We're bidding for a regional rail operator's tender: unmanned coffee kiosks on station platforms, each with a barista robot arm and cup gripper behind the window. That's 300 arms a year for three years. The arm takes a paper cup off the shelf, holds it under the machine and sets it in the hatch. It must come at a cup level from any side, tip a spoiled drink into the sink, and point straight down for a lidding tool later. Cups are 70 to 90 mm across where they're held and weigh 0.6 kg full. It mustn't crush them, but give us up to 25 N a finger for stiffer cups.

The tender asks for 710 mm reach to the wrist centre and 7 kg payload, gripper included. A cup has to land within half a millimetre of the same spot each time. Base, shoulder and elbow should reach 250 degrees a second. Arm and gripper stay under 60 kg, and under 280 mm wide across shoulder and upper arm, because they work between two machines. The arm is IP40, indoors, with no cables hanging off the shoulder or upper arm. It mustn't drop when the power goes.

The pedestal has four M10 threads on a 185 mm square and two 6 mm dowels, 64 mm ahead of its centre and 100 mm to each side. The tool face is ISO 9409-1-31.5-4-M5, so the operator can buy other tools. The servo controller is bought separately, sits in its own cabinet and runs 200 V motors. Bring 5 bar air out near the wrist: three switched pairs and one straight line, for 4 mm hose. The operator's own technicians must be able to change motors and belts on site without soldering. Aim for €14,000 per finished arm without the controller, with tooling paid off over the contract.

# The design

## What the kiosk asks of the joints

The hardest static case is the arm stretched out level with 7 kg at the tool. I put the load's centre 80 mm ahead of the flange. The cup is a lighter load, but it sits 253 mm ahead of the flange, so it decides accuracy. From the shoulder to the cup is 340 + 340 + 80 + 253 = 1,013 mm.

| Choice | Loses | Taken |
|---|---|---|
| Arm | A four-axis SCARA keeps a cup upright but can't tip it. Five axes can't choose heading, tilt and roll together | Six rotary axes |
| Reduction | A planetary gearbox with 3 arcmin of play moves the cup 0.9 mm | Strain wave units |
| J2 motor | In line with its reducer, a 114 mm motor ends 215 mm from the middle. With 118 mm on the other side that is 333 mm, over the 280 allowed | Motor beside the axis, with a toothed belt |
| Grip | A 16 mm air cylinder gives 100 N at 5 bar, far too much for paper | Electric, with force set by current |
| Links | Die casting can't core the closed hollows, and six dies strain the tooling budget | Sand casting |

The links are 340 and 340 mm, with the shoulder 30 mm ahead of J1 and a 20 mm offset at the elbow. Reach is 30 + 340 + √(340² + 20²) = 710.6 mm.

## Torque, axis by axis

With estimated link masses, J2 carries 9.81 × (7 × 0.84 + 10.1 × 0.20 + 4.4 × 0.36 + 4.5 × 0.57 + 1.5 × 0.71) = 129 N·m. An ordinary size 32 reducer, rated at 118 N·m, would fail, so J2 gets the high-torque version. J1 is upright and carries no gravity torque, so the ordinary one serves there.

| Axis | Gravity, N·m | Motor × ratio, before losses | Reducer rating | Joint rating |
|---|---|---|---|---|
| J1 | 0 | 1.91 × 88.9 = 170 | 118 | 118 |
| J2 | 129 | 1.91 × 106.7 = 204 | 153 | 137 |
| J3 | 9.81 × (7 × 0.50 + 4.4 × 0.02 + 4.5 × 0.23 + 1.5 × 0.37) = 51 | 1.27 × 80 = 102 | 63 | 63 |
| J4 | 7 × 9.81 × 0.16 = 11 | 0.48 × 75 = 36 | 25 | 16.8 |
| J5 | 11 | 0.32 × 80 = 26 | 22 | 17.9 |
| J6 | small, load on axis | 0.32 × 50 = 16 | 7 | 7 |

J2 is the slowest of the three large joints. At 303 deg/s its motor turns at 303 / 6 × 106.7 = 5,390 rpm, of 6,500.

At J2 and J3 the link sits in a fork, with the reducer in one cheek. The other cheek carries a hollow pivot that reaches into a ball bearing in the link. The J2 output is held by twelve M5 screws on a 72 mm circle. At 8 kN each and 0.15 friction they hold 12 × 8,000 × 0.15 × 0.036 = 518 N·m, against a peak of 333. But each head would press the casting with 8,000 / 33 = 242 MPa, over A356-T6's yield of about 165, so washers or a lower preload must be worked out; 333 N·m needs 5.14 kN.

The J5 and J6 motors lie in the forearm. J6 is driven through a shaft on the J5 axis and a pair of mitre gears, so the controller must correct J6 whenever J5 moves.

## Pieces and how they are made

The drives weigh 22 kg, which leaves under 38 kg for everything else. Iron links with the same walls would weigh 2.7 times as much as aluminium.

| Pieces | Material | Process and what it asks |
|---|---|---|
| Base, turret, upper arm, elbow, forearm, wrist | A356, T6 | Sand cast, milled, painted; draft, and 2 mm of stock on machined faces |
| Shoulder, arm and forearm covers, elbow cap, motor hood, gripper shroud | PC-ABS V0 | Injection moulded; walls of 2.5 to 3 mm, one pull direction |
| Motor plates, clamp plate, base plates, hatch, brackets | S235 | Laser cut, zinc plated; the brackets bent once |
| Pivots, drive tube, bevel carrier, gripper hub and adapter | 6061-T6 | Turned, drilled |
| Gripper body | 6061-T6 box section | Sawn, drilled, tapped |
| Jaws, fingers, port plate | 6061-T6 | Milled |
| Tool flange, cross shaft, pinion | Stainless 303 | Turned; the pinion hobbed |
| Racks | Brass | Milled, teeth cut |
| Guide sleeves, coil guard | PA12 | Sintered from powder, no tool |
| Stops; buffers | 42CrMo4; TPU | Milled |

One forearm cover fits both sides, which saves a mould. Motors, reducers, belts, pulleys, bearings, mitre gears, seals, ball guides and valves are bought.

## Wires and air inside a turning arm

The harness climbs through the hollow J1 reducer, crosses J2 and J3 through pivots bored 77 and 57 mm, and passes through the hollow J4 drive. Nylon sleeves keep it off the bores that spin at up to 4,750 rpm. It is held on both sides of each joint that it crosses. The wires lie loose over 368 mm at J1 and 510 mm at J4. Part of the J4 length is a coil of 30 mm radius under the elbow cap, which winds and unwinds with the joint.

Two 3 mm hoses run along. One feeds three valves in the forearm and the other goes straight to its port, so seven ports need only two hoses through the joints. A cable with a plug at each end runs outside from the forearm to the gripper, with a spare turn for J6.

## Holding a paper cup

A pinion between two racks moves both jaws ±10 mm on ball guides. At 25 N a jaw it needs 2 × 25 × 9 mm = 0.45 N·m, and the gear motor gives 0.6.

The hub's screws go in through four 9 mm ways in the gripper's front. IP40 must keep out a 1 mm wire, so a soft plug fills each way, flush with the front and with no gap.

Each finger has a hollow of 44 mm radius that leans 6°, and two silicone bands. One finger design serves both sides, turned half round, so the lean follows the cup's wall on one side only. On the other side the bands bear at their upper edge. With an assumed friction of 0.6, a full cup needs about 5.9 / 2 / (0.6 + tan 6°) = 4.2 N a jaw. A 70 mm cup meets both bands with the jaws up to about 9 mm in from their middle position, which leaves 1 mm of travel to squeeze bands and cup. Whether that is enough isn't shown; if not, the fingers must sit closer in.

## Standing still when power fails

Each of the six joint motors has a spring-applied brake; the gripper's motor has none. The J2 brake must hold at least 129 / 106.7 = 1.2 N·m. Steel stops with urethane buffers back up the software limits at J1, J2 and J3.

## Building and repairing it

Assembly runs from the base upward: J1 drive, turret, J2 motor, upper arm, J2 reducer, elbow, J3 motor, J4 drive, forearm, then the wrist. The harness follows, then the wrist motors, covers and gripper.

The brakes of J2 to J5 hold only through their belts, so the arm or wrist can fall once a belt or motor there comes off. The service kit therefore needs a telescopic prop, not in the model yet, rated for 800 N and ordered to suit the pedestal's height, that first takes the load, up to 129 N·m at J2, 51 at J3 and 11 at J4 and J5. Under the elbow it couldn't hold an upright upper arm, so for J2 and J3 it goes under the forearm, 0.2 m past the elbow. Whichever of the two joints still turns first brings the forearm level. For J2 it must point to the side to which the upper arm leans; for J3 either side serves, as the J2 brake holds. Strapped there the prop carries 129 / 0.54 = 239 N for J2 with the arm stretched out, and 51 / 0.2 = 255 N for J2 with the upper arm upright or for J3. Under the gripper for J4 and J5 it carries 11 / 0.16 = 69 N.

Each motor unplugs. The harness passes through the J1 and J4 belt loops. The J1 belt therefore comes off over the connector plate. The J1 motor and the screws that tighten this belt are reached through the base's underside, so the 50.5 kg arm must first be lifted off its pedestal; a sling and stand for that have to be worked out. For the J4 belt, the forearm's plugs are drawn back through the sleeve and the coil guard comes off.

## Against the brief

The jaw springs, and the controller's safety limits with the encoders they need, are not yet in the model that follows. Both hold up its release.

| Target | Verdict |
|---|---|
| 710 mm reach | Met, 710 |
| 7 kg payload | Not shown at J2: 129 of 137 N·m rests on estimated masses, which must be weighed. Met at rest at J3, 51 of 63. Duty to be tested |
| Level, tipped and downward work | Met in the open: J2, J3 and J5 at 0, 90 and 0° are level, at 0, 90 and 90° straight down, and J6 tips. Approach from every side and poses at the kiosk's edges to be tested |
| 250 deg/s | Met by gearing, 303 at the slowest; loaded runs to be tested |
| Within 0.5 mm | To be tested |
| Cups 70 to 90 mm, uncrushed | Jaws reach both sizes; squeeze at 70 mm not shown; grip and crushing to be tested, as one finger bears at an edge |
| 25 N a finger | Met by torque, 0.45 of 0.6 N·m |
| Under 60 kg | Met, 50.5 |
| Under 280 mm wide | Met, 236 |
| IP40 arm | To be tested; the gripper's screw ways are plugged |
| No cables on shoulder or upper arm | Met |
| No drop at power loss | Brakes fitted at all six joints, holding to be tested; missed for a held cup, which may slip |
| Pedestal and ISO tool face | Met: 12 mm holes on a 185 mm square, 6 mm dowel holes 64 mm ahead and 100 mm to each side; four M5 on 31.5 mm |
| 200 V motors | Met |
| 5 bar air | Met by fittings, 10 bar, and valves, 7; the hose's rating to be asked of its maker, flow to be tested |
| Repair without soldering | Met for motors and belts, but safe at J2 to J5 only with the prop, and at J1 only once the lift is worked out |
| 300 a year, €14,000 | Not costed; parts, and tooling spread over 900 arms, must be priced before the bid. Sand castings, bought drives, laser-cut plates and the shared cover mould serve it |

These weak spots stay open:
- J2 has only 6% in hand at full stretch. If the weighed links use it up, it needs a stronger drive.
- The gripper cable bends to about 10 mm radius at the ends of J5, by estimate, where 26 mm is usual. It is a wear part, but its loop must still be lengthened or rerouted before release.
- The buffers cushion slow contact, not a full-speed run. After a fault the arm could break a stop and hurt someone at the hatch. Safety there is missed until the controller has safety-rated limits on speed and position, and the motors encoders rated for them, which narrows the choice; how early the limits must act, and whether such encoders can share one bus pair, has to be worked out.
- One finger's hollow leans against the cup's taper. A mirrored second finger would cure it, at the price of one more part, and must be drawn if the edge marks or drops a cup.
- Without a brake in the gripper, a held cup may slip when the power fails, and a hot drink can scald. Springs must press the jaws shut with at least 4.2 N each beyond the gearhead's drag; that drag, the assumed friction, what a sudden stop adds, and whether a paper cup bears it, have to be tested.

design.py (build123d, millimetres) builds the pieces and their assembly, and ends with product, the parts list, where each made piece names the folder of its shop programs. Part 1 of 4:

FILE: design.py
"""Six-axis barista robot arm, 7 kg payload and 710 mm reach, with an electric cup gripper."""

import math
from bisect import bisect
from collections import defaultdict, namedtuple
from functools import cache
from itertools import accumulate

from build123d import *


# ---------------------------------------------------------------- axes
SHOULDER = (30, 395)  # J2: ahead of J1, above the floor
UPPER_ARM = 340
ELBOW_OFFSET = 20
FOREARM = 340
FLANGE_REACH = 80
POSE = {"J1": 0, "J2": 19, "J3": 123, "J4": -79, "J5": -79, "J6": 39}  # from the arm standing straight up
LIMITS = {"J1": (-170, 170), "J2": (-100, 135), "J3": (-120, 153), "J4": (-270, 270), "J5": (-120, 120), "J6": (-360, 360)}  # the controller bars poses in which links meet
OVERRUN = (0.5, 2.5)  # degrees from a software limit to the buffer of its stop, and until a short buffer is squeezed solid

# Link frames: x forward, y to the robot's left, z along the link.
BASE = Rot(0, 0, 180)
TURRET = BASE * Rot(0, 0, POSE["J1"])
ARM = TURRET * Pos(SHOULDER[0], 0, SHOULDER[1]) * Rot(0, POSE["J2"], 0)
ELBOW = ARM * Pos(0, 0, UPPER_ARM) * Rot(0, POSE["J3"], 0)
FORE = ELBOW * Pos(-ELBOW_OFFSET, 0, FOREARM) * Rot(0, 0, POSE["J4"])
WRIST = FORE * Rot(0, POSE["J5"], 0)
TOOL = WRIST * Pos(0, 0, FLANGE_REACH) * Rot(0, 0, POSE["J6"])
CENTRE = (0, 0)
J3_AT = (0, UPPER_ARM)
J4_AT = (-ELBOW_OFFSET, 0)

# ---------------------------------------------------------------- shop sizes
STOCK = 2  # on machined faces of castings
DRAFT, CAST_FILLET = 1.5, 3
LEAD_IN = 0.5
PRESS = 0.00036  # of a bearing's outside diameter: the tight side of N7, which holds in warm aluminium
SLIDE = 0.02  # play of the one ring of a support bearing that floats
END_FLOAT = 0.3  # beside a support bearing, as the reducer opposite it locates the link
PILOT = 2  # depth of the recess that centres a link on its reducer
COVER_WALL, COVER_GRIP = 3, 3.5
MOULD_DRAFT = math.tan(math.radians(1))
MOULD_FILLET = 1.5  # inside a cover, where its walls meet
PITCH = {2.5: 0.45, 3: 0.5, 4: 0.7, 5: 0.8, 6: 1, 12: 1.5, 16: 1.5}
CLEAR = {2.5: 2.9, 3: 3.4, 4: 4.5, 5: 5.5, 6: 6.6}
COVER_CLEAR = {**CLEAR, 3: 3.6}  # ISO 273 coarse in the long covers, whose shrinkage scatters
CAP_HEAD = {3: (5.5, 2.5), 4: (7, 3), 5: (8.5, 4), 6: (10, 5)}  # ISO 4762: head, key
BUTTON_HEAD = {3: (5.7, 1.65, 2), 4: (7.6, 2.2, 2.5)}  # ISO 7380: head, height, key
UP = (Align.CENTER, Align.CENTER, Align.MIN)
DOWN = (Align.CENTER, Align.CENTER, Align.MAX)

# ---------------------------------------------------------------- drives
Reducer = namedtuple("Reducer", "od flange pcd n m body depth out tail bore shaft out_d out_pcd out_n out_m in_d in_pcd in_m dowel", defaults=(5,))
SIZE_32 = Reducer(147, 11, 132, 12, 5, 115, 32.5, 25, 39.5, 36, 44, 97, 72, 12, 5, 54, 45, 4)
SIZE_25 = Reducer(115, 9, 102, 12, 4, 90, 27.5, 21, 33.5, 29, 35, 76, 57, 12, 4, 42, 35.5, 3)
SIZE_20 = Reducer(95, 8, 84, 12, 3, 74, 25.5, 19, 31.5, 21, 26, 62, 46, 8, 4, 34, 27.5, 3)
SIZE_17 = Reducer(80, 6, 71, 8, 3, 62, 1, 29, 16, 0, 8, 52, 38, 8, 4, 0, 0, 0)
SIZE_14 = Reducer(72, 6, 65, 8, 3, 58, 16, 12, 46, 0, 8, 53, 47, 8, 3, 0, 0, 0, 3)
DOWEL_LENGTH, DOWEL_FLOAT = 10, 0.5  # half of it stands out of a hollow reducer's output, in a radial slot of the link with this room each way
DOWEL_SEAT, DOWEL_PRESS = 6, 0.02  # depth and interference in the link at J5 and J6, whose closed reducers would take a press's force on their rollers

Motor = namedtuple("Motor", "side corner stator brake encoder cap pilot pilot_h pcd m shaft out belt_at")
MOTOR_600 = Motor(80, 104, 62, 32, 20, 56, 70, 3, 90, 5, 14, 35, 25.5)
MOTOR_400 = Motor(60, 80, 62, 30, 20, 52, 50, 3, 70, 4, 14, 26, 19.5)
MOTOR_100 = Motor(40, 53, 48, 28, 20, 38, 30, 2.5, 46, 3, 8, 18, 13.5)
MOTOR_150 = MOTOR_100._replace(stator=60)
PLUG_WAY = 22  # width of the notch that lets a small motor pass with its plugs in
POWER_SOCKET_Y, ENCODER_SOCKET_Y = 6, -6
KEY = (5, 2)  # DIN 6885 on a 14 shaft: width, height over the shaft
TUBE_KEY, TUBE_KEY_LENGTH = (3, 1.2), 10  # DIN 6885 A 3 x 3, as the J4 drive tube's wall takes no larger one
SHAFT_FLAT = 0.5

Plate = namedtuple("Plate", "length width corner thick screw_x screw_y m twist")
PLATE_600 = Plate(86, 120, 10, 6, 30, 52, 5, 0)
PLATE_400 = Plate(84, 84, 26, 4, 28, 29, 4, 38)  # the motor turns its flats toward the scoops for the forearm
PLATE_100 = Plate(45, 68, 7, 3, 16, 28, 3, 0)
TENSION = 3  # travel in the slots that tighten a belt

Belt = namedtuple("Belt", "pitch width teeth driven driver")
BELT_J1 = Belt(5, 15, 88, 40, 36)
BELT_J2 = Belt(5, 15, 102, 40, 30)
BELT_J3 = Belt(5, 9, 112, 32, 32)
BELT_J4 = Belt(3, 6, 92, 60, 40)
BELT_J5 = Belt(3, 6, 92, 24, 24)
BELT_J6 = Belt(3, 6, 124, 24, 24)
HTD = {3: (0.381, 1.15, 0.8), 5: (0.572, 2.06, 1.17)}  # by pitch: land under the pitch line, tooth height, back
HUB_LENGTH = {3: 5.5, 5: 8}
PULLEY_WEB = 4

BEARING_J2, BEARING_J3, BEARING_J4, BEARING_J5, BEARING_688 = (85, 110, 13), (65, 85, 10), (40, 52, 7), (50, 65, 7), (8, 16, 5)
SEALS = {"Base seal": (193, 1.5), "Shoulder seal": (144, 2), "Drum seal": (144, 5), "Elbow seal": (115, 2)}  # spigot, gap between the links
SEAL_REBATE, SEAL_SQUEEZE = 2, 0.5
J4_SEAL, J4_SEAL_DEPTH, J4_GAP = (90, 100), 3, 1  # it sits in a bore, so that its lip stays inside the forearm's flats
J2_SEAL_TRACK, J3_SEAL_TRACK = 149, 121

# On J2 and J3 a lug reaches through a slot in the cheek into a groove of the moving link; each end of the groove holds a buffer.
Stop = namedtuple("Stop", "radius groove depth nose width shank flange flange_width screw m buffers")  # buffers: their lengths at the low and the high limit
STOPS = {"J2": Stop(64, 12, 22, 24, 10, 16, 5, 12, 23, 5, (15, 40)),  # the arm's weight falls on the long buffer, which gives 6 degrees
         "J3": Stop(50.5, 10, 12, 16, 8, 10, 4, 9, 17, 4, (13, 13))}
LUG_INSET, LUG_PLAY, STOP_GAP = 0.4, 0.1, 1  # a straight lug sits inside the groove's middle; play in its slot; under a stop's tip
BUFFER_SEAT, BUFFER_SQUEEZE, BUFFER_WAIST = 1, 0.2, 0.9  # a buffer's head is pressed into a seat wider than the groove; the rest has room to bulge
J1_BLADE, J1_FOOT, J1_STOP_SCREW, J1_BUFFER_HEIGHT, J1_BUFFER_SIDE = (8, 14, 20), 5, 10, 14, 2  # on J1 two like blades meet; the base's wears the buffer
ZERO_PIN, ZERO_MARK = 4, 2.2  # J1, J2, J3 and J5 are zeroed by a pin through both links, J4 and J6 by a blade in two notches


def span(belt):
    """Centre distance of a belt's pulleys."""
    free = belt.pitch * (belt.teeth - (belt.driven + belt.driver) / 2)
    step = belt.pitch * (belt.driven - belt.driver) / math.tau
    return (free + math.sqrt(free**2 - 8 * step**2)) / 4


def set_screw_level(belt):
    return -(belt.width + 3 + HUB_LENGTH[belt.pitch]) / 2


def seat_of(bearing):
    return round(bearing[1] * (1 - PRESS), 2)


def below(centre, x, belt):
    """Where a motor at x lies under the axis that its belt drives."""
    return x, centre[1] - math.sqrt(span(belt) ** 2 - (centre[0] - x) ** 2)


def polar(radius, angle, centre=CENTRE):
    return centre[0] + radius * math.cos(math.radians(angle)), centre[1] + radius * math.sin(math.radians(angle))


def heading(a, b):
    return math.degrees(math.atan2(b[1] - a[1], b[0] - a[0]))


def circle_of(pcd, count, centre=CENTRE, start=None):
    """A bolt circle; it straddles the axes unless a start is given."""
    return [polar(pcd / 2, (180 / count if start is None else start) + 360 * k / count, centre) for k in range(count)]


def corners(a, b, centre=CENTRE, turn=0):
    return [polar(math.hypot(a, b), turn + heading(CENTRE, (i * a, j * b)), centre) for i in (1, -1) for j in (1, -1)]


def shifted(points, by):
    return [(a + by[0], b + by[1]) for a, b in points]


def mirrored(points):
    return [(a, side * b) for a, b in points for side in (1, -1)]


# ---------------------------------------------------------------- base
FOOT, FOOT_THICK, FOOT_EDGE, FOOT_HOLES, FOOT_DOWELS = 220, 18, 1, corners(92.5, 92.5), mirrored([(64, 100)])
BASE_RADIUS, BASE_TOP, BASE_WALL, BASE_DRAFT = 100, 180, 6, 1.2
BOX_HALF, BOX_REAR = 76, 216
DECK, DECK_THICK, J1_SEAT = 58, 9, 75
J1_MOTOR = (-span(BELT_J1), 0)
BOTTOM_SEAT, BOTTOM_LEDGE, SHEET = 5, 12, 2
BOTTOM_SCREWS = mirrored([polar(92, 30), polar(92, 100), (-125, 68), (12 - BOX_REAR, 28)])
PANEL, PANEL_OPENING, PANEL_Z = (122, 160), (94, 132), 88
GASKET, GASKET_REBATE, REBATE_DEPTH = 2, (104, 142), 1.4
PANEL_SCREWS = [(y, PANEL_Z + z) for y in (56, -56) for z in (-72, 0, 72)]
Socket = namedtuple("Socket", "at shell flange screw rings")  # half the screw pitch; circles of pins and their counts
SOCKETS = {"Motor socket": Socket((19, 52), 40, 50, 20, [(29, 16), (16, 8), (0, 1)]),
           "Encoder socket": Socket((-26, 56), 28, 36, 14, [(18, 12), (9, 6)]),
           "Signal socket": Socket((-29, 96), 22, 30, 11, [(9, 8)])}
AIR_INLETS, EARTH_STUD = [(-4, 102), (14, 102)], (37, 98)
BATTERY_BOARD, BATTERY_BOARD_AT, BATTERY_BOARD_HOLES = (88, 34), (0, 133), [(x, y) for y in (-12.5, 6) for x in (39, -39)]
BOARD_THICK, BOARD_POST, BATTERY_POST, CELL_HOLDER_Y = 1.6, 10, 20, 6
HATCH, HATCH_OPENING = (90, 29), (64, 23)  # the cell is changed through it
BASE_CLIPS, BASE_CLIP_POST = [((-184, 52), -50), ((-55, 54), -125)], 40  # place and turn: they lead the harness along the side, away from belt and pulley
J1_ZERO = (-100, 50)
J1_STOP_RADIUS, J1_STOP_LEDGE, BASE_MOUTH, MOUTH_DEPTH = 84, 12, 187, 6.5
TURRET_STOP_SCREWS, BASE_STOP_SCREWS = ([(-J1_STOP_SCREW, y), (J1_STOP_SCREW, y)] for y in (J1_STOP_RADIUS, -J1_STOP_RADIUS))

# ---------------------------------------------------------------- turret
TURRET_BOTTOM, TURRET_TOP, TURRET_REAR, TURRET_EDGE, TURRET_WALL = 181.5, 278, 66, 34, 5
SKIRT_TOP, SILL_TOP = 185, 189  # the skirt carries the track of the base's seal on under the hood
NECK_BOTTOM, NECK_FLOOR = J1_SEAT + SIZE_32.out - PILOT, J1_SEAT + SIZE_32.out + 9
NECK_RADII, NECK_BORE, DECK_HOLE, J1_DOG_BOSS = (56, 72), 54, 84, 11
J1_STOP_SEAT = TURRET_BOTTOM - 2 * (J1_FOOT + J1_BLADE[2]) + J1_BUFFER_HEIGHT - STOP_GAP  # in the base; each blade passes over the other's screw heads
CHEEK = ([(*SHOULDER, 81), (-37, 208, 25), (24, 208, 25)], [-200, 0, -200])
CHEEK_INSIDE, CHEEK_SEAT, CHEEK_WEB, DRUM_FACE = 88, 104, 98, 44
J2_SEAT, J2_MOTOR_FACE, J2_MOTOR_WALL, BELT_TRAY = 51, 79, 8, 93
J2_MOTOR = below(SHOULDER, 0, BELT_J2)
J2_PIVOT_PCD = 102
J2_BAY, J2_BAY_FROM, J2_CLAMP, J2_CLAMP_THICK = MOTOR_600.side + 2 * TENSION, 55, 74, 3  # the cored bay leaves the motor its travel and the casting its tolerance
TURRET_CLIP, TURRET_WINDOW = (22, 292), (0, 236)
SHOULDER_COVER = [(CHEEK_SEAT, 0), (109, 0.3), (113, 1.3), (116, 3.4), (117.5, 6), (118, 9)]  # height, inset
SHOULDER_SCREWS = [polar(77.4, 77, SHOULDER), (54.5, 280), (-57, 208), (-12, 186.5)]
HOOD = [(TURRET_REAR, BASE_RADIUS, TURRET_TOP), (90, 98, 272), (112, 92, 266), (128, 80, 259), (136, 62, 249)]  # behind J1, half width, top
HOOD_SCREWS = [(side * 88, z) for side in (1, -1) for z in (200, 240)]

# ---------------------------------------------------------------- upper arm
ARM_LOBE = (-27, 144)
ARM_OUTLINE = ([(0, 0, 77), (*ARM_LOBE, 66), (*J3_AT, 66)], [-47, -272, 763])
ARM_EDGE = 6
ARM_SEAT, ARM_WALL, CROTCH, FORK_GAP, FORK_BOSS = 86, 6, 192, 66, 54
ARM_COVER_OUTLINE = ([(*ARM_LOBE, 62), (*J3_AT, 62)], [-276, 759])
ARM_COVER = [(ARM_SEAT, 0), (94, 1.2), (102, 4.6), (109, 10.5), (114, 18), (117, 27)]
ARM_SCREWS = {"+Y": [(51, 317), (-55, 338), (-81, 171), (29, 152)], "-Y": [(39, 283), (-65, 300), (-81, 171), (29, 152)]}
BARREL_FACE = J2_SEAT + SIZE_32.flange - SIZE_32.out + PILOT
BARREL_FLOOR, BARREL_NOTCH = BARREL_FACE - PILOT - 9, 86
J3_SEAT, J3_WEB, J3_PIVOT_PCD = 62, 64, 80
J3_MOTOR = below(J3_AT, -31, BELT_J3)
FOREARM_SWEEP, SCOOP_WALL = [(69, 100), (80, 142), (89.5, 153), (89.5, 245)], 5  # radius and distance from J3 of what the forearm and its plug sweep as J4 turns
ARM_CLIP, ARM_WINDOW, TRAY_START, EYE_PLUG = (-12, 192), (-27, 136), (-24, 238), (-77, 95)

# ---------------------------------------------------------------- elbow
ELBOW_ROWS = [(-64, -80, 76, 51, 5), (-20, -81, 76, 51, 5), (30, -82, 76, 51, 4.4), (62, -82, 71, 52, 3.2), (84, -82, 55, 57, 2.4), (106, -81, 42, 61, 2.1)]
ELBOW_REAR, ELBOW_FRONT, ELBOW_SIDE, ELBOW_INSIDE, ELBOW_BOSS, ELBOW_WALL = 62, 104, 52, 40, 60, 5
BULKHEAD, BULKHEAD_THICK, J4_SEAT = 44, 10, 88
ELBOW_RING = ELBOW_SIDE - STOPS["J3"].depth - 4
J4_BEARING_SEAT = BULKHEAD - BEARING_J4[2] - END_FLOAT
J4_MOTOR = (J4_AT[0] + span(BELT_J4), 0)
ELBOW_GROMMET, GROMMET_HOLE, GROMMET_BORE = (11, 33.4), 16, 8
CAP_PROFILE = [(-90, -58), (-52, -88), (-20, -104), (11, -115), (42, -98), (44, -79), (55, -76), (63, -81), (86, -70)]
CAP_RADII = (120, 160, 14, 7, -3, -3, 6)  # at the profile's corners; negative is hollow
CAP_EDGE = [(0, 0), (9, 0), (18, 0.1), (27, 0.2), (35, 0.5), (43, 2), (49, 7), (52, 14)]  # across, drop: the roof rolls over into the sides
CAP_SCREWS = mirrored([(-45, 44), (26, 44)])
ELBOW_PAD = (0, 44)  # accessory pad on the elbow's back

# ---------------------------------------------------------------- forearm and wrist
FORE_ROWS = [(-237, -58, 58, 64, 3), (-214, -58, 58, 69, 3.3), (-175, -57, 57, 72, 3.6), (-100, -54, 54, 73, 4), (-30, -53, 53, 73, 4), (0, -52, 52, 73, 4),
             (16, -50, 50, 72, 4), (30, -43, 43, 68, 4), (42, -31, 31, 63, 4), (49, -18, 18, 58, 4), (52, -6, 6, 55, 4)]
FORE_REAR = FOREARM - J4_SEAT - SIZE_20.out + PILOT
FORE_FLOOR, FORE_BORE = FORE_REAR - PILOT - 7, 34
FORE_SEAT, FORE_WALL, WRIST_GAP, WRIST_CROTCH, MOTOR_BAY_END, CROTCH_HOLE = 50, 5, 39, 52, 80, 56
SCOOP_RADIUS, SCOOP_ANGLE = 38.5, 130
J5_SEAT, J5_MOTOR, J6_MOTOR = 46, (0, -span(BELT_J5)), (0, -span(BELT_J6))
FORE_SCREWS = [(side * x, z) for x, z in ((38, -224), (43, -76)) for side in (1, -1)]
PORT_SEAT, PORT_THICK, PORT_RADIUS, PORT_CENTRE, PORT_FRONT = 48, 4, 44, (0, -174), -110
PORT_SCREWS = [(0, -211), (21, -117), (-21, -117)]
TOOL_SOCKET, AIR_CENTRE = (18, -178), (-13, -182)
AIR_PORTS = [AIR_CENTRE, *circle_of(25, 6, AIR_CENTRE, 0)]
VALVE_SCREWS = circle_of(35, 2, AIR_CENTRE)  # on both sides of the manifold's gasket
WRIST_RADIUS, WRIST_SIDE, NOSE_RADIUS = 43, 37, 36.5
FLANGE_DISC, FLANGE_BOSS = 6, 6
J6_SEAT = FLANGE_REACH - FLANGE_DISC - FLANGE_BOSS - SIZE_14.out
J5_OUTPUT = J5_SEAT + SIZE_17.flange - SIZE_17.out
WRIST_FLOOR = J5_OUTPUT - 7
CARRIER_SPIGOT, CARRIER_PCD, CARRIER_FROM, CARRIER_TO, J5_BEARING_SEAT = 26, 41, 22, 52, 42
MITRE_TEETH, MITRE_SCREW = 20, 17  # module 1
J5_ZERO = (36.5, 0)
TOOL_PCD, TOOL_BOSS, TOOL_RECESS, TOOL_PIN = 31.5, 40, 20, 5  # ISO 9409-1-31.5-4-M5

# ---------------------------------------------------------------- gripper
SHROUD_TOP, SHROUD_BOTTOM, SHROUD_WIDTH, SHROUD_FROM, SHROUD_TO, SHROUD_EDGE = -54, 40, 110, 23, 179, 14
SHROUD_WALL, SHROUD_NOTCHES = 2.5, [(SHROUD_FROM, 78, 36), (SHROUD_TO, 96, 12)]  # for adapter and jaws: place, width, height
NOTCH_LEAN = 3  # degrees; the mould's halves shut on each other along the notches' sides
ADAPTER_D, ADAPTER_THICK, HUB_D, HUB_SCREW_Z, HUB_FLAT, BODY_REAR = 44, 18, 52, 10, 25, 28  # the gripper's hub slips on the adapter and takes two screws from the sides
BODY_SECTION, BODY_WALL, BODY_WIDTH, END_CAP, SCREW_WAY = (80, 120), 6, 96, 2, 9  # box section
BODY_MIDDLE, BODY_FRONT = BODY_REAR + BODY_SECTION[1] / 2, BODY_REAR + BODY_SECTION[1]
SHROUD_SCREWS = [(22, 42), (-22, 42)]
SHROUD_RIBS, RIB_THICK, RIB_FOOT = (BODY_REAR + BODY_WALL / 2, BODY_FRONT - BODY_WALL / 2), 1.2, 30  # they straddle the body
GRIPPER_SOCKET = (-26, -25)  # its cable crosses over the hub
DRIVER_BOARD, DRIVER_BOARD_AT, DRIVER_BOARD_HOLES = (62, 44), (0, 22), [(26, 10), (-26, 10)]
GEAR_MOTOR_LENGTH, GEAR_MOTOR_SOCKET = 83, -77  # with its encoder
RAIL_X, RAIL_Y, RAIL_LENGTH, CARRIAGE_Y, CARRIAGE_LENGTH, GUIDE_HEIGHT = 27, 11.5, 55, 14, 29, 10
RAIL_HOLES, CARRIAGE_HOLES = [(0, -20), (0, 20)], corners(7.5, 5)
JAW_TRAVEL, JAW_THICK, JAW_POST, JAW_WIDTH, JAW_HEIGHT = 10, 7, (10, 22), 15, 41
JAW_RELIEF = 1.5  # under a jaw, where it closes over the end of the motor's shaft
JAW_STOP = (20.5, CARRIAGE_Y + JAW_TRAVEL + CARRIAGE_LENGTH / 2 + CAP_HEAD[4][0] / 2)
PINION_TEETH, GEAR_FACE, RACK_BACK, RACK_ENDS, RACK_GAPS, BACKLASH = 18, 8, 16.5, (-18, 37), 5, 0.08  # module 1
RACK_SCREWS = [(12.5, 26), (12.5, 33)]
FINGER_HEIGHT, FINGER_SCREWS, FINGER_SEAT = 20, [(0, 186), (0, 195)], 49
FINGER_ROOT, FINGER_OUTSIDE, FINGER_TIP = 181, 54, 292
FINGER_NOSE, FINGER_INSIDE = 15, 41
CUP_AT, CUP_HOLLOW, CUP_LEAN = (1, 253), 44, 6
BAND_Z, BAND_CORD, BAND_GROOVE = (226, 262), 3, 0.6  # one on each side of the centre of a cup 70 to 90 across

# ---------------------------------------------------------------- harness
TRUNK_D, CLIP_WALL, CLIP_REACH = 10, 1.2, 13
HOSE_D, TIE_REACH = 3, 26  # thin hoses and a tie far beyond J4 ease the twist there
COIL_AT, COIL_RADIUS, COIL_LEVEL = (6, -8), 30, 97  # a coil under the elbow's cap, its axis along J4, winds and unwinds with that joint
GUARD_RADIUS, GUARD_LEG, GUARD_WALL, GUARD_TONGUE, GUARD_LIP = 40, 20, 2.4, (60, 68), 14
GUARD_SCREWS, GUARD_FOOT, GUARD_NOTCH = [polar(44, angle) for angle in (150, 210, 310)], (56, 29), (28, 28)
BRACKET_WIDTH, BRACKET_FOOT, BRACKET_LEG, BRACKET_CORNER, BEND_RADIUS = 24, 19, 52, 4, 2  # it clamps the harness where the leads of J2 and J3 branch off
BRACKET_SCREWS, BRACKET_CLIP, BRACKET_LEAN = mirrored([(13, 7)]), 46, 35
TURRET_BRACKET, ARM_BRACKET = (20, 228), (0, 130)

# ================================================================ sides and machined features
# A side is named by its outward normal. Points on it are (x, y), (x, z) or (y, z), and levels are heights along that normal.
Flat = namedtuple("Flat", "at size top floor")
Round = namedtuple("Round", "at d top floor cored fit", defaults=(0, False))
Pocket = namedtuple("Pocket", "outline top floor fit", defaults=(False,))
Groove = namedtuple("Groove", "radius start end width top floor")
BackFace = namedtuple("BackFace", "at size corner level hole")
Drill = namedtuple("Drill", "points d top floor kind", defaults=("drill",))
Tap = namedtuple("Tap", "points m top depth through", defaults=(False,))


def normal(side):
    return Vector(*(float(side[0] + "1") * (axis == side[1]) for axis in "XYZ"))


def sheet(side, level):
    """The sketch plane of a side at a level."""
    plane = {"X": Plane.YZ, "Y": Plane.XZ, "Z": Plane.XY}[side[1]]
    return Plane(normal(side) * level, plane.x_dir, plane.z_dir)


def spot(side, at, level, turn=0):
    """A place on a side, with z pointing out of it."""
    plane = sheet(side, level)
    a, b = polar(1, turn)
    return Location(Plane(plane.from_local_coords(at), plane.x_dir * a + plane.y_dir * b, normal(side)))


def slab(face, side, low, high, mode=Mode.ADD, taper=0):
    """Extrudes a flat outline on a side from one level to another."""
    return extrude(sheet(side, low) * face, abs(high - low), dir=normal(side) * math.copysign(1, high - low), taper=taper, mode=mode)


def pegs(side, points, d, low, high, mode=Mode.ADD):
    """Round bosses or holes on a side from one level to another."""
    with Locations([spot(side, at, min(low, high)) for at in points]):
        return Cylinder(d / 2, abs(high - low), align=UP, mode=mode)


def oblong(at, width, height, radius=0, turn=0):
    with BuildSketch() as outline:
        with Locations(at):
            if radius:
                RectangleRounded(width, height, radius, rotation=turn)
            else:
                Rectangle(width, height, rotation=turn)
    return outline.face()


def track(a, b, width):
    with BuildSketch() as outline:
        SlotCenterPoint(((a[0] + b[0]) / 2, (a[1] + b[1]) / 2), b, width)
    return outline.face()


def half_section(points):
    """The outline (radius, z) of a round piece, ready to revolve."""
    return Face(Wire.make_polygon([(r, 0, z) for r, z in points]))


def cutters(side, cut):
    """The solids that one feature takes away."""
    aside = Mode.PRIVATE
    match cut:
        case Flat(at, size, top, floor):
            yield slab(oblong(at, *size), side, floor, top + 1, aside)
        case Pocket(outline, top, floor):
            yield slab(outline, side, floor, top + 1, aside)
        case Round(at, d, top, floor, _, fit):
            mouth = [(d / 2, top - LEAD_IN), (d / 2 + LEAD_IN, top), (d / 2 + LEAD_IN, top + STOCK)] if fit else [(d / 2, top + STOCK)]
            yield spot(side, at, 0) * revolve(half_section([(0, floor), (d / 2, floor), *mouth, (0, top + STOCK)]), Axis.Z, mode=aside)
        case Groove(radius, start, end, width, top, floor):
            with BuildSketch() as groove:
                SlotArc(Edge.make_three_point_arc(*(polar(radius, a) for a in (start, (start + end) / 2, end))), width)
            yield slab(groove.face(), side, floor, top + 1, aside)
        case BackFace(at, size, corner, level, _) if corner:
            yield slab(oblong(at, size, size, corner), side, level - 2 * STOCK, level, aside)
        case BackFace(at, size, _, level, _):
            yield pegs(side, [at], size, level - 2 * STOCK, level, aside)
        case Drill(points, d, top, floor, _):
            yield pegs(side, points, d, floor, top, aside)
        case Tap(points, m, top, depth, through):
            yield pegs(side, points, m, top - depth, top, aside)
            if not through:
                yield pegs(side, points, m - PITCH[m], top - depth - 3 * PITCH[m], top - 1, aside)


def machine(cuts):
    """Takes the machined features of each side off the part that is being built."""
    for side, features in cuts.items():
        add([solid for cut in features for shape in cutters(side, cut) for solid in shape.solids()], mode=Mode.SUBTRACT)


def buffer_angles(joint):
    """Where the lug stands when it meets each buffer."""
    low, high = LIMITS[joint]
    return 90 + low - OVERRUN[0], 90 + high + OVERRUN[0]


def buffer_arc(stop, end):
    """Degrees from there to the centre of the buffer's seat."""
    return math.degrees((stop.nose / 2 + stop.buffers[end] - (stop.groove + BUFFER_SEAT) / 2) / stop.radius)


def stop_groove(joint, top):
    """The arc in which a joint's lug runs, and the seats of its buffers."""
    stop, (low, high) = STOPS[joint], buffer_angles(joint)
    angles, floor = (low - buffer_arc(stop, 0), high + buffer_arc(stop, 1)), top - stop.depth
    return Groove(stop.radius, *angles, stop.groove, top, floor), *(Round(polar(stop.radius, angle), stop.groove + BUFFER_SEAT, top, floor) for angle in angles)


def lug_place(joint, axis_at):
    return polar(STOPS[joint].radius - LUG_INSET, 90, axis_at)


def either_side(half, at=CENTRE):
    return [(at[0] - half, at[1]), (at[0] + half, at[1])]


def lug_seat(stop, at, top):
    """The slot for a lug's shank, which takes the blow, and the threads for its flange."""
    return Pocket(track(*either_side(stop.nose / 2, at), stop.width + LUG_PLAY), top, top - stop.shank - STOCK), Tap(either_side(stop.screw, at), stop.m, top, stop.shank, True)


def seal_rebate(seal, top, width):
    """Leaves the spigot that a seal is stretched on."""
    with BuildSketch() as ring:
        Circle(SEALS[seal][0] / 2 + width)
        Circle(SEALS[seal][0] / 2, mode=Mode.SUBTRACT)
    return Pocket(ring.face(), top, top - SEAL_REBATE)


def dowel_hole(reducer, top, floor):
    return Drill([(reducer.out_pcd / 2, 0)], reducer.dowel - DOWEL_PRESS, top, floor, "ream")


def dowel_slot(reducer, top):
    """The pilot alone centres the link; the slot's flanks clock it."""
    return Pocket(track(*either_side(DOWEL_FLOAT, (reducer.out_pcd / 2, 0)), reducer.dowel + SLIDE), top, top - DOWEL_LENGTH / 2 - DOWEL_FLOAT, True)


def flange_circle(reducer, centre=CENTRE):
    return circle_of(reducer.pcd, reducer.n, centre)


def output_circle(reducer, centre=CENTRE):
    return circle_of(reducer.out_pcd, reducer.out_n, centre)


def plate_screws(plate, motor_at=CENTRE, axis_at=(1, 0)):
    return corners(plate.screw_x, plate.screw_y, motor_at, heading(motor_at, axis_at))


# ================================================================ sculpted bodies
def lobes(outline, inset=0):
    """A face round circles (a, b, radius), listed anticlockwise and joined by arcs of the given radii: negative is hollow, 0 straight."""
    circles, radii = outline
    centres, ways = [Vector(a, b) for a, b, _ in circles], []
    for k, bow in enumerate(radii):
        j = (k + 1) % len(circles)
        along, apart = (centres[j] - centres[k]).normalized(), (centres[j] - centres[k]).length
        left, first, second = Vector(-along.Y, along.X), bow - circles[k][2], bow - circles[j][2]
        if bow:
            run = (first**2 - second**2 + apart**2) / (2 * apart)
            middle = centres[k] + along * run + left * math.copysign(math.sqrt(first**2 - run**2), bow)
            ways.append(((centres[k] - middle) / first, (centres[j] - middle) / second))
        else:
            lean = (second - first) / apart
            ways.append((along * lean - left * math.sqrt(1 - lean**2),) * 2)
    touch = [(k % len(circles), way) for i, pair in enumerate(ways) for k, way in enumerate(pair, i)]
    points = [centres[k] + way * (circles[k][2] - inset) for k, way in touch]
    edges = []
    for i, (_, way) in enumerate(touch):
        a, b = points[i], points[(i + 1) % len(points)]
        edges.append(Edge.make_tangent_arc(a, (-way.Y, way.X), b) if i % 2 or radii[i // 2] else Edge.make_line(a, b))
    return Face(Wire(edges))


def pillow(outline, side, levels, wall=0):
    """A loft through an outline at (height, inset) levels; with a wall, the room under it."""
    if wall:
        slopes = [Vector(b[1] - a[1], b[0] - a[0]).normalized() for a, b in zip(levels, levels[2:])]
        middle = [(h - wall * s.X, d + wall * s.Y) for (h, d), s in zip(levels[1:], slopes)]
        levels = [(levels[0][0] - 1, wall), *middle, (levels[-1][0] - wall, levels[-1][1] + 0.5)]
    return Solid.make_loft([sheet(side, height) * lobes(outline, inset).outer_wire() for height, inset in levels])


def section(z, x0, x1, half, power, slope):
    """A superellipse across z, x0 to x1 high and 2 * half wide, with draft both ways from y = 0."""
    x, high, edges = (x0 + x1) / 2, (x1 - x0) / 2, []
    lean = min(slope * half, 0.6 * high)
    turns = [k * math.pi / 400 for k in range(401)]
    rise = [abs(math.sin(t)) ** (2 / power) if 0 < k < 400 else 0 for k, t in enumerate(turns)]
    for wide in (half, -half):
        fine = [Vector(x + (high - lean * r) * math.copysign(abs(math.cos(t)) ** (2 / power), math.cos(t)), wide * r, z) for t, r in zip(turns, rise)]
        run = [0, *accumulate((b - a).length for a, b in zip(fine, fine[1:]))]
        marks = [(bisect(run, s := run[-1] * k / 12) - 1, s) for k in range(1, 12)]
        points = [fine[0], *(fine[i] + (fine[i + 1] - fine[i]) * ((s - run[i]) / (run[i + 1] - run[i])) for i, s in marks), fine[-1]]
        ways = [Vector(-lean, way * wide, 0).normalized() * (run[-1] / 12) for way in (1, -1)]
        edges.append(Edge.make_spline(points, ways, parameters=list(range(13)), scale=False))
    return Wire(edges)


def even(rows, count=24):
    """Rows at even steps, on curves through the given ones that never overshoot them."""
    steps = [math.hypot(b[0] - a[0], max(abs(v - u) for u, v in zip(a[1:4], b[1:4]))) for a, b in zip(rows, rows[1:])]
    rates = [[(v - u) / h for u, v in zip(a, b)] for a, b, h in zip(rows, rows[1:], steps)]
    slopes = [rates[0], *([2 * p * q / (p + q) if p * q > 0 else 0 for p, q in zip(a, b)] for a, b in zip(rates, rates[1:])), rates[-1]]
    out = []
    for i in range(count):
        s, k = i * sum(steps) / (count - 1), 0
        while k < len(steps) - 1 and s > steps[k]:
            s, k = s - steps[k], k + 1
        t, h = s / steps[k], steps[k]
        out.append([(1 + 2 * t) * (1 - t) ** 2 * a + t * (1 - t) ** 2 * h * p + t * t * (3 - 2 * t) * b + t * t * (t - 1) * h * q
                    for a, b, p, q in zip(rows[k], rows[k + 1], slopes[k], slopes[k + 1])])
    return out


def hull(rows, wall=0):
    """A smooth solid along z through rows (z, x0, x1, half width, fullness), less a wall all round."""
    rows = even([(z, x0 + wall, x1 - wall, half - wall, power) for z, x0, x1, half, power in rows])
    near = [(rows[max(k - 1, 0)], rows[min(k + 1, len(rows) - 1)]) for k in range(len(rows))]
    steep = [min(math.hypot(1, (b[2] - a[2]) / (b[0] - a[0])), 4) for a, b in near]
    return Solid.make_loft([section(*row, math.tan(math.radians(DRAFT)) * s) for row, s in zip(rows, steep)])


Cover = namedtuple("Cover", "outside room side screws m seat scallops", defaults=((),))  # scallops: a point outside the rim for each screw whose well is open


def beyond_rim(outline, screws):
    return [tuple(lobes(outline, -12).outer_wire().closest_points(at)[0])[:2] for at in screws]


def flared_pegs(cover, d, level):
    """Takes a drafted peg out at each of a cover's screws; a scallop runs out through the cover's side."""
    if cover.scallops:
        for screw, mouth in zip(cover.screws, cover.scallops):
            slab(track(screw, mouth, d + 160 * MOULD_DRAFT), cover.side, level + 80, level, Mode.SUBTRACT, 1)
    else:
        with Locations([spot(cover.side, at, level) for at in cover.screws]):
            Cone(d / 2, d / 2 + 80 * MOULD_DRAFT, 80, align=UP, mode=Mode.SUBTRACT)


def cover_form(cover):
    """A cover as if it were solid, with a well and a hole for each screw."""
    with BuildPart() as form:
        add(cover.outside)
        flared_pegs(cover, CAP_HEAD[cover.m][0] + 2, cover.seat + COVER_GRIP)
        pegs(cover.side, cover.screws, COVER_CLEAR[cover.m], cover.seat - 1, cover.seat + COVER_GRIP, Mode.SUBTRACT)
    return form.part


def cover_hollow(cover):
    """The room under a cover, less a boss round each well."""
    with BuildPart() as hollow:
        add(cover.room)
        flared_pegs(cover, CAP_HEAD[cover.m][0] + 5.5, cover.seat - 2)
    return hollow.part


def shell(cover):
    with BuildPart() as part:
        add(cover_form(cover))
        add(cover_hollow(cover), mode=Mode.SUBTRACT)
    return part.part


# ================================================================ base
def base_plan(inset=0, rear=BOX_REAR + STOCK):
    with BuildSketch() as plan:
        Circle(BASE_RADIUS - inset)
        Rectangle(rear - inset, 2 * (BOX_HALF - inset), align=(Align.MAX, Align.CENTER))
        fillet(plan.vertices().group_by(Axis.X)[1], 40 + inset)
        fillet(plan.vertices().group_by(Axis.X)[0], 24 - inset)
    return plan.face()


def bottom_outline(gap=0):
    return base_plan(1.5 + gap, BOX_REAR - 4)


def flare(level):
    """How much wider the base is at a level than at its top."""
    return (BASE_TOP - level) * math.tan(math.radians(BASE_DRAFT))


@cache
def base_body():
    with BuildPart() as column:
        slab(base_plan(-flare(0)), "+Z", 0, BASE_TOP + STOCK, taper=BASE_DRAFT)
        fillet(column.faces().sort_by(Axis.Z)[-1].edges(), 5)
    with BuildPart() as body:
        slab(oblong(CENTRE, FOOT, FOOT, 17), "+Z", 0, FOOT_THICK, taper=2 * DRAFT)
        fillet(body.faces().sort_by(Axis.Z)[-1].edges(), FOOT_EDGE)
        add(column.part)
        slab(body.faces().sort_by(Axis.Z)[0], "+Z", 0, -STOCK)
    return body.part


@cache
def base_room():
    with BuildPart() as room:
        slab(base_plan(BASE_WALL - flare(BOTTOM_LEDGE)), "+Z", BOTTOM_LEDGE, BASE_TOP - 5, taper=BASE_DRAFT)
        slab(oblong((-BOX_REAR, 0), 16, FOOT), "+Z", 0, BASE_TOP, Mode.SUBTRACT)  # rear wall
        slab(oblong(CENTRE, 2 * FOOT, FOOT), "+Z", DECK - STOCK, DECK + DECK_THICK, Mode.SUBTRACT)  # deck
        fillet(room.faces().filter_by(Axis.Z).edges(), CAST_FILLET)
        pegs("+Z", [CENTRE], SIZE_32.od + 2, DECK, J1_SEAT + STOCK, Mode.SUBTRACT)  # reducer seat
        pegs("+Z", [CENTRE], SIZE_32.body - 2 * STOCK, DECK - 5, J1_SEAT + 5)
        slab(oblong((-144, 0), 124, MOTOR_600.side + 6, 8), "+Z", DECK - 5, J1_SEAT)  # motor window
        pegs("+Z", [CENTRE], BASE_MOUTH - 2 * STOCK, BASE_TOP - 10, BASE_TOP + 3)
        slab(oblong((0, -J1_STOP_RADIUS - 7), 46, 28, 8), "+Z", J1_STOP_SEAT - J1_STOP_LEDGE, J1_STOP_SEAT + STOCK, Mode.SUBTRACT)  # ledge for the stop
        slab(track(J1_ZERO, (J1_ZERO[0], BOX_HALF + 10), 14), "+Z", BASE_TOP - 12, BASE_TOP, Mode.SUBTRACT)  # keeps the zeroing hole blind
        slab(base_plan(8, BOX_REAR - 4), "+Z", -STOCK - 1, BOTTOM_LEDGE + 1)
        pegs("+Z", BOTTOM_SCREWS, 12, -STOCK - 1, BOTTOM_LEDGE, Mode.SUBTRACT)
        slab(oblong((0, PANEL_Z), *PANEL_OPENING, 8), "-X", BOX_REAR - 14, BOX_REAR + 8)
    return room.part


BASE_CUTS = {
    "-Z": [Flat((-57, 0), (338, FOOT + 4), STOCK, 0),
           Pocket(bottom_outline(), 0, -BOTTOM_SEAT),
           Pocket(oblong((-119, 0), 102, PLATE_600.width + 2, 10.5), STOCK - DECK, -DECK),
           Drill(FOOT_HOLES, 12, 0, -FOOT_THICK - 1),
           Drill(FOOT_DOWELS, 6, 0, -FOOT_THICK - 1, "ream"),
           Tap(BOTTOM_SCREWS, 4, -BOTTOM_SEAT, BOTTOM_LEDGE - BOTTOM_SEAT, True),
           Tap(plate_screws(PLATE_600, J1_MOTOR, CENTRE), 5, -DECK, DECK_THICK, True),
           Drill([at for at, _ in BASE_CLIPS], 12, STOCK - DECK, -DECK, "spotface"),
           Tap([at for at, _ in BASE_CLIPS], 4, -DECK, DECK_THICK, True)],
    "+Z": [Flat((-59, 0), (324, 204), BASE_TOP + STOCK, BASE_TOP),
           seal_rebate("Base seal", BASE_TOP, 5.2),
           Drill([J1_ZERO], ZERO_PIN, BASE_TOP, BASE_TOP - 6, "ream"),
           Round(CENTRE, BASE_MOUTH, BASE_TOP, BASE_TOP - MOUTH_DEPTH, BASE_MOUTH - 2 * STOCK),
           Pocket(track(*BASE_STOP_SCREWS, J1_BLADE[1] + 2.4), J1_STOP_SEAT + STOCK, J1_STOP_SEAT),
           Round(CENTRE, SIZE_32.od + 5, J1_SEAT + STOCK, J1_SEAT, SIZE_32.body - 2 * STOCK),
           Round(CENTRE, SIZE_32.body, J1_SEAT, DECK - 3, SIZE_32.body - 2 * STOCK, True),
           Drill(FOOT_HOLES, 24, FOOT_THICK + 1, FOOT_THICK - STOCK, "spotface"),
           Tap(flange_circle(SIZE_32), 5, J1_SEAT, 11),
           Tap(BASE_STOP_SCREWS, 6, J1_STOP_SEAT, J1_STOP_LEDGE, True)],
    "-X": [Flat((0, BASE_TOP / 2), (2 * BOX_HALF + 10, BASE_TOP + 4), BOX_REAR + 7, BOX_REAR),
           Pocket(oblong((0, PANEL_Z), *GASKET_REBATE, 13), BOX_REAR, BOX_REAR - REBATE_DEPTH),
           Tap(PANEL_SCREWS, 4, BOX_REAR, 8, True)],
}


def make_base():
    with BuildPart() as base:
        add(base_body())
        add(base_room(), mode=Mode.SUBTRACT)
        machine(BASE_CUTS)
    return base.part


# ================================================================ turret
def turret_dome(inset=0):
    """The turret's round body, drawn out backward to meet the hood."""
    with BuildPart() as dome:
        slab(track((-2 * TURRET_REAR, 0), CENTRE, 2 * (BASE_RADIUS - inset)), "+Z", TURRET_BOTTOM + (inset + 1 if inset else -STOCK), TURRET_TOP - inset)
        fillet(dome.faces().sort_by(Axis.Z)[-1].edges(), TURRET_EDGE - inset)
        if inset:
            fillet(dome.faces().sort_by(Axis.Z)[0].edges(), 2)
        split(bisect_by=sheet("-X", TURRET_REAR + STOCK + inset))
    return dome.part


def j2_bay(wall=0):
    """The bay for the flange end of the J2 motor, as high as the dome is inside."""
    floor, roof = TURRET_BOTTOM + TURRET_WALL + 1, TURRET_TOP - TURRET_WALL
    return oblong((J2_MOTOR[0], (floor + roof) / 2), J2_BAY + 2 * wall, roof - floor + 2 * wall, 8 + wall)


@cache
def turret_body():
    with BuildPart() as body:
        for side in ("+Y", "-Y"):
            slab(lobes(CHEEK, -0.7), side, J2_MOTOR_FACE - STOCK, CHEEK_SEAT + STOCK, taper=DRAFT)
        with Locations((0, 0, TURRET_TOP - 1)):
            Box(300, 2 * CHEEK_INSIDE, 300, align=UP, mode=Mode.SUBTRACT)
        with Locations(spot("-Y", SHOULDER, DRUM_FACE)):  # drum round the J2 reducer
            Cone(82, 80.5, CHEEK_INSIDE + 2 - DRUM_FACE, align=UP)
        for side, level in (("+Y", CHEEK_INSIDE), ("-Y", DRUM_FACE)):
            pegs(side, [SHOULDER], J2_SEAL_TRACK, level - STOCK, level)
        add(turret_dome())
        slab(j2_bay(TURRET_WALL - 0.2), "-Y", J2_BAY_FROM - TURRET_WALL, CHEEK_INSIDE - STOCK)
        pegs("+Z", [CENTRE], 2 * BASE_RADIUS, TURRET_BOTTOM - STOCK, SKIRT_TOP)
        slab(track(CENTRE, J1_ZERO, 16), "+Z", TURRET_BOTTOM - STOCK, SKIRT_TOP)
        with Locations((0, 0, NECK_BOTTOM - STOCK)):
            Cone(*NECK_RADII, TURRET_BOTTOM - NECK_BOTTOM, align=UP)
    return body.part


def cheek_pocket(rim=11):
    """The belt's tray widens toward the drum, so that the cheek's rim stays even."""
    with BuildSketch() as pocket:
        add(lobes(CHEEK, rim))
        add(oblong(SHOULDER, 200, 210), mode=Mode.INTERSECT)
        add(oblong((SHOULDER[0], SHOULDER[1] + 50), 200, 100), mode=Mode.SUBTRACT)
    return pocket.face()


@cache
def turret_room():
    with BuildPart() as room:
        add(turret_dome(TURRET_WALL))
        slab(j2_bay(), "-Y", J2_BAY_FROM, J2_MOTOR_FACE + 1.5)
        slab(oblong((J2_MOTOR[0] + 2, 220), 92, 130), "-Y", J2_MOTOR_FACE + 1.5, CHEEK_SEAT, Mode.SUBTRACT)  # motor wall; the corner behind it is cored out
        slab(oblong(J2_MOTOR, 78, 78, 20), "-Y", J2_MOTOR_FACE - STOCK, CHEEK_SEAT, Mode.SUBTRACT)
        for y, z in HOOD_SCREWS:
            slab(track((y, z), (1.2 * y, z), 12), "-X", TURRET_REAR - 13, TURRET_REAR + 10, Mode.SUBTRACT)
        slab(oblong((0, J1_STOP_RADIUS + 8), 38, 34, 8), "+Z", TURRET_BOTTOM, TURRET_BOTTOM + J1_DOG_BOSS, Mode.SUBTRACT)
        with Locations((0, 0, NECK_FLOOR + STOCK)):
            Cone(NECK_RADII[0] - 4, NECK_RADII[1] - 5, TURRET_BOTTOM + 6 - NECK_FLOOR, align=UP)
        slab(oblong((-TURRET_REAR - 4, 0), 20, 2 * BASE_RADIUS), "+Z", NECK_FLOOR, SILL_TOP, Mode.SUBTRACT)  # sill that the hood closes on
        pegs("+Z", [CENTRE], NECK_BORE - 2 * STOCK, NECK_BOTTOM - 5, NECK_FLOOR + 5)
        pegs("+Z", [CENTRE], DECK_HOLE, TURRET_TOP - 10, TURRET_TOP + 3)
        pegs("-Y", [J2_MOTOR], MOTOR_600.pilot - 2 * STOCK, J2_MOTOR_FACE - 5, CHEEK_SEAT + 3)
        slab(oblong(J2_MOTOR, 74, 74, 8), "-Y", J2_MOTOR_FACE + J2_MOTOR_WALL + STOCK, CHEEK_SEAT + 3)
        slab(track(J2_MOTOR, SHOULDER, 72), "-Y", BELT_TRAY, CHEEK_SEAT + 3)
        slab(cheek_pocket(), "-Y", BELT_TRAY, CHEEK_SEAT + 3)
        pegs("-Y", [SHOULDER], SIZE_32.od - 3, J2_SEAT + STOCK, CHEEK_SEAT + 3)
        pegs("-Y", [SHOULDER], SIZE_32.body - 2 * STOCK, DRUM_FACE - 3, CHEEK_SEAT)
        slab(oblong(TURRET_WINDOW, 50, 64, 16), "+Y", 70, CHEEK_SEAT + 3)
        pegs("+Y", [SHOULDER], BEARING_J2[0] + 2, CHEEK_INSIDE - 3, CHEEK_SEAT + 3)
    return room.part


J2_STOP, J2_ZERO = lug_place("J2", SHOULDER), (STOPS["J2"].radius, 300)
J2_PULL = heading(J2_MOTOR, SHOULDER)


def tension_slot(at, width, turn=0):
    return track(polar(-TENSION / 2, turn, at), polar(TENSION / 2, turn, at), width)

TURRET_CUTS = {
    "-Z": [Flat(CENTRE, (120, 120), STOCK + 2 - NECK_BOTTOM, -NECK_BOTTOM),
           Pocket(oblong(CENTRE, 222, 222, 40) - Face(Wire.make_circle(NECK_RADII[1] + 1)), STOCK + 3 - TURRET_BOTTOM, -TURRET_BOTTOM),
           Round(CENTRE, SIZE_32.out_d, -NECK_BOTTOM, -NECK_BOTTOM - PILOT, NECK_BORE - 2 * STOCK, True),
           Round(CENTRE, NECK_BORE, -NECK_BOTTOM - PILOT, -NECK_FLOOR - 3, NECK_BORE - 2 * STOCK, True),
           BackFace(CENTRE, 84, 0, -NECK_FLOOR, NECK_BORE),
           Drill(output_circle(SIZE_32), CLEAR[5], -NECK_BOTTOM - PILOT, -NECK_FLOOR - 1),
           dowel_slot(SIZE_32, -NECK_BOTTOM - PILOT),
           Drill([J1_ZERO], ZERO_PIN, -TURRET_BOTTOM, -SKIRT_TOP - 1, "ream"),
           Tap(TURRET_STOP_SCREWS, 6, -TURRET_BOTTOM, J1_DOG_BOSS, True)],
    "-Y": [Flat((25, 330), (180, 300), CHEEK_SEAT + STOCK, CHEEK_SEAT),
           Round(SHOULDER, SIZE_32.od + 1, CHEEK_SEAT, J2_SEAT, SIZE_32.body - 2 * STOCK),
           Round(SHOULDER, SIZE_32.body, J2_SEAT, DRUM_FACE - 3, SIZE_32.body - 2 * STOCK, True),
           BackFace(SHOULDER, J2_SEAL_TRACK + 1, 0, DRUM_FACE, SIZE_32.body),
           Pocket(oblong(J2_MOTOR, 78, 78, 6.5), CHEEK_SEAT, J2_MOTOR_FACE + J2_MOTOR_WALL),
           Pocket(tension_slot(J2_MOTOR, MOTOR_600.pilot + 0.2, J2_PULL), J2_MOTOR_FACE + J2_MOTOR_WALL, J2_MOTOR_FACE - 3),
           *[Pocket(tension_slot(at, CLEAR[5], J2_PULL), J2_MOTOR_FACE + J2_MOTOR_WALL, J2_MOTOR_FACE - 2.5) for at in circle_of(MOTOR_600.pcd, 4, J2_MOTOR)],
           BackFace(J2_MOTOR, 80, 20, J2_MOTOR_FACE, MOTOR_600.pilot),
           Tap(flange_circle(SIZE_32, SHOULDER), 5, J2_SEAT, J2_SEAT - DRUM_FACE, True),
           Tap(SHOULDER_SCREWS, 3, CHEEK_SEAT, 8)],
    "+Y": [Flat((25, 330), (180, 300), CHEEK_SEAT + STOCK, CHEEK_SEAT),
           Round(SHOULDER, J2_PIVOT_PCD + 12, CHEEK_SEAT, CHEEK_WEB, BEARING_J2[0] + 2),
           Pocket(track((4, 262), (22, 350), 48), CHEEK_SEAT, CHEEK_WEB),
           Round(SHOULDER, BEARING_J2[0] + 6, CHEEK_WEB, CHEEK_INSIDE - 3, BEARING_J2[0] + 2, True),
           BackFace(SHOULDER, J2_SEAL_TRACK + 1, 0, CHEEK_INSIDE, BEARING_J2[0] + 6),
           Tap([*circle_of(J2_PIVOT_PCD, 6, SHOULDER, 0), TURRET_CLIP], 4, CHEEK_WEB, CHEEK_WEB - CHEEK_INSIDE, True),
           Drill([polar(*J2_ZERO, SHOULDER)], ZERO_PIN, CHEEK_SEAT, CHEEK_INSIDE - 1, "ream"),
           *lug_seat(STOPS["J2"], J2_STOP, CHEEK_SEAT),
           Tap(shifted(BRACKET_SCREWS, TURRET_BRACKET), 4, CHEEK_SEAT, 9),
           Tap(SHOULDER_SCREWS, 3, CHEEK_SEAT, 8)],
    "-X": [Pocket(oblong((0, SKIRT_TOP + 50.5), 232, 100, 11), TURRET_REAR + STOCK, TURRET_REAR),
           Tap(HOOD_SCREWS, 4, TURRET_REAR, 8)],
}


def make_turret():
    with BuildPart() as turret:
        add(turret_body())
        add(turret_room(), mode=Mode.SUBTRACT)
        machine(TURRET_CUTS)
    return turret.part


def shoulder_cover(side):
    return Cover(pillow(CHEEK, side, SHOULDER_COVER), pillow(CHEEK, side, SHOULDER_COVER, COVER_WALL), side, SHOULDER_SCREWS, 3, CHEEK_SEAT, beyond_rim(CHEEK, SHOULDER_SCREWS))


def make_left_shoulder_cover():
    return shell(shoulder_cover("+Y"))


def make_right_shoulder_cover():
    return shell(shoulder_cover("-Y"))


def hood_body(wall=0):
    sections = []
    for k, (behind, half, top) in enumerate(HOOD):
        with BuildSketch(sheet("-X", behind - wall * (k / (len(HOOD) - 1) if k else 0.3))) as arch:
            bottom = SKIRT_TOP + 1 + wall + 2 * MOULD_DRAFT * (behind - TURRET_REAR)
            with Locations((0, bottom)):
                Rectangle(2 * (half - wall), top - wall - bottom, align=(Align.CENTER, Align.MIN))
            fillet(arch.vertices().group_by(Axis.Y)[-1], TURRET_EDGE - wall)
        sections.append(arch.sketch.face().outer_wire())
    return Solid.make_loft(sections)


def hood():
    with BuildPart() as room:
        add(hood_body(COVER_WALL))
        fillet(room.faces().sort_by(Axis.Z)[0].edges().sort_by(Axis.X)[:-1], MOULD_FILLET)
    return Cover(hood_body(), room.part, "-X", HOOD_SCREWS, 4, TURRET_REAR)


def make_motor_hood():
    return shell(hood())


# ================================================================ upper arm
@cache
def arm_body():
    with BuildPart() as body:
        slab(lobes(ARM_OUTLINE), "-Y", 0, ARM_SEAT + STOCK, taper=DRAFT)
        fillet(body.faces().sort_by(Axis.Y)[0].edges(), ARM_EDGE)
        mirror(about=Plane.XZ)
    return body.part


def forearm_sweeps(wall=0):
    """The room that the forearm needs at the two stops of J3"""
    steps = [(radius + wall, z - wall / 2) for radius, z in FOREARM_SWEEP]
    sweep = revolve(half_section([(0, steps[0][1]), *steps, (0, steps[-1][1])]), Axis.Z, mode=Mode.PRIVATE)
    return [Pos(0, 0, UPPER_ARM) * Rot(0, end + math.copysign(OVERRUN[1], end), 0) * Pos(*J4_AT) * Rot(0, 0, 180 * (end > 0)) * sweep for end in LIMITS["J3"]]


@cache
def arm_gaps():
    """The fork's gap for the elbow and the forearm, and the notch for the turret's drum."""
    with BuildPart() as gaps:
        slab(oblong((0, CROTCH + 120), 2 * FORK_GAP, 240, 14), "+X", -115, 95)
        for side in ("+Y", "-Y"):
            with Locations(spot(side, J3_AT, FORK_BOSS)):
                Cone(62.5, 63.5, FORK_GAP - FORK_BOSS, align=UP, mode=Mode.SUBTRACT)
            pegs(side, [J3_AT], J3_SEAL_TRACK, FORK_BOSS - STOCK, FORK_BOSS, Mode.SUBTRACT)
        add(forearm_sweeps())
        with Locations(spot("-Y", CENTRE, BARREL_FACE + STOCK)):
            Cone(BARREL_NOTCH - 1.3, BARREL_NOTCH, ARM_SEAT + 1 - BARREL_FACE, align=UP)
        slab(oblong((-80, 15), 30, 32), "-Y", BARREL_FACE + STOCK, ARM_SEAT + 3)  # blunts the notch's horn
    return gaps.part


def j3_motor_window(grow=0):
    width = MOTOR_400.side + 6 + 2 * grow
    return oblong(J3_MOTOR, width, width, 10, heading(J3_MOTOR, J3_AT) + PLATE_400.twist)


@cache
def arm_room():
    inside = ARM_SEAT - 8
    with BuildPart() as room:
        slab(lobes(ARM_OUTLINE, ARM_WALL + 1.5), "+Y", -inside, inside)
        slab(oblong((0, CROTCH - ARM_WALL + 120), 2 * inside + 2, 240), "+X", -115, 95, Mode.SUBTRACT)
        pegs("-Y", [CENTRE], 2 * (BARREL_NOTCH + ARM_WALL), BARREL_FLOOR - STOCK, ARM_SEAT, Mode.SUBTRACT)
        fillet(room.edges().filter_by(lambda edge: edge.bounding_box().size.Y < 1), CAST_FILLET)
        pegs("+Y", [CENTRE], 150, ARM_SEAT - STOPS["J2"].depth - 5, ARM_SEAT, Mode.SUBTRACT)  # wall for the bearing and the stop's groove
        pegs("+Y", [CENTRE], BEARING_J2[1] - 4, 0, ARM_SEAT - 17)
        for side, points in ARM_SCREWS.items():
            pegs(side, points[2:], 14, ARM_SEAT - 15, ARM_SEAT, Mode.SUBTRACT)
        pegs("+Y", [EYE_PLUG], 16, ARM_SEAT - 20, ARM_SEAT, Mode.SUBTRACT)
        pegs("+Y", [CENTRE], BEARING_J2[1] - 10, 0, ARM_SEAT + 3)
        pegs("-Y", [CENTRE], 50, 0, BARREL_FACE + 3)
        slab(oblong(ARM_WINDOW, 64, 76, 24), "+Y", FORK_GAP, ARM_SEAT + 3)
        slab(j3_motor_window(), "-Y", FORK_GAP, ARM_SEAT + 3)
        add(forearm_sweeps(SCOOP_WALL), mode=Mode.SUBTRACT)
        for side, d, floor in (("+Y", 88, J3_WEB), ("-Y", SIZE_25.od - 3, J3_SEAT)):
            slab(track(TRAY_START, J3_AT, 70), side, FORK_GAP + 7, ARM_SEAT + 3)  # tray for harness or belt
            pegs(side, [J3_AT], d, floor + STOCK, ARM_SEAT + 3)
        pegs("+Y", [J3_AT], BEARING_J3[0] + 2, FORK_BOSS - 3, ARM_SEAT)
        pegs("-Y", [J3_AT], SIZE_25.body - 2 * STOCK, FORK_BOSS - 3, ARM_SEAT)
    return room.part


J3_STOP, J3_ZERO = lug_place("J3", J3_AT), (51.5, 286)
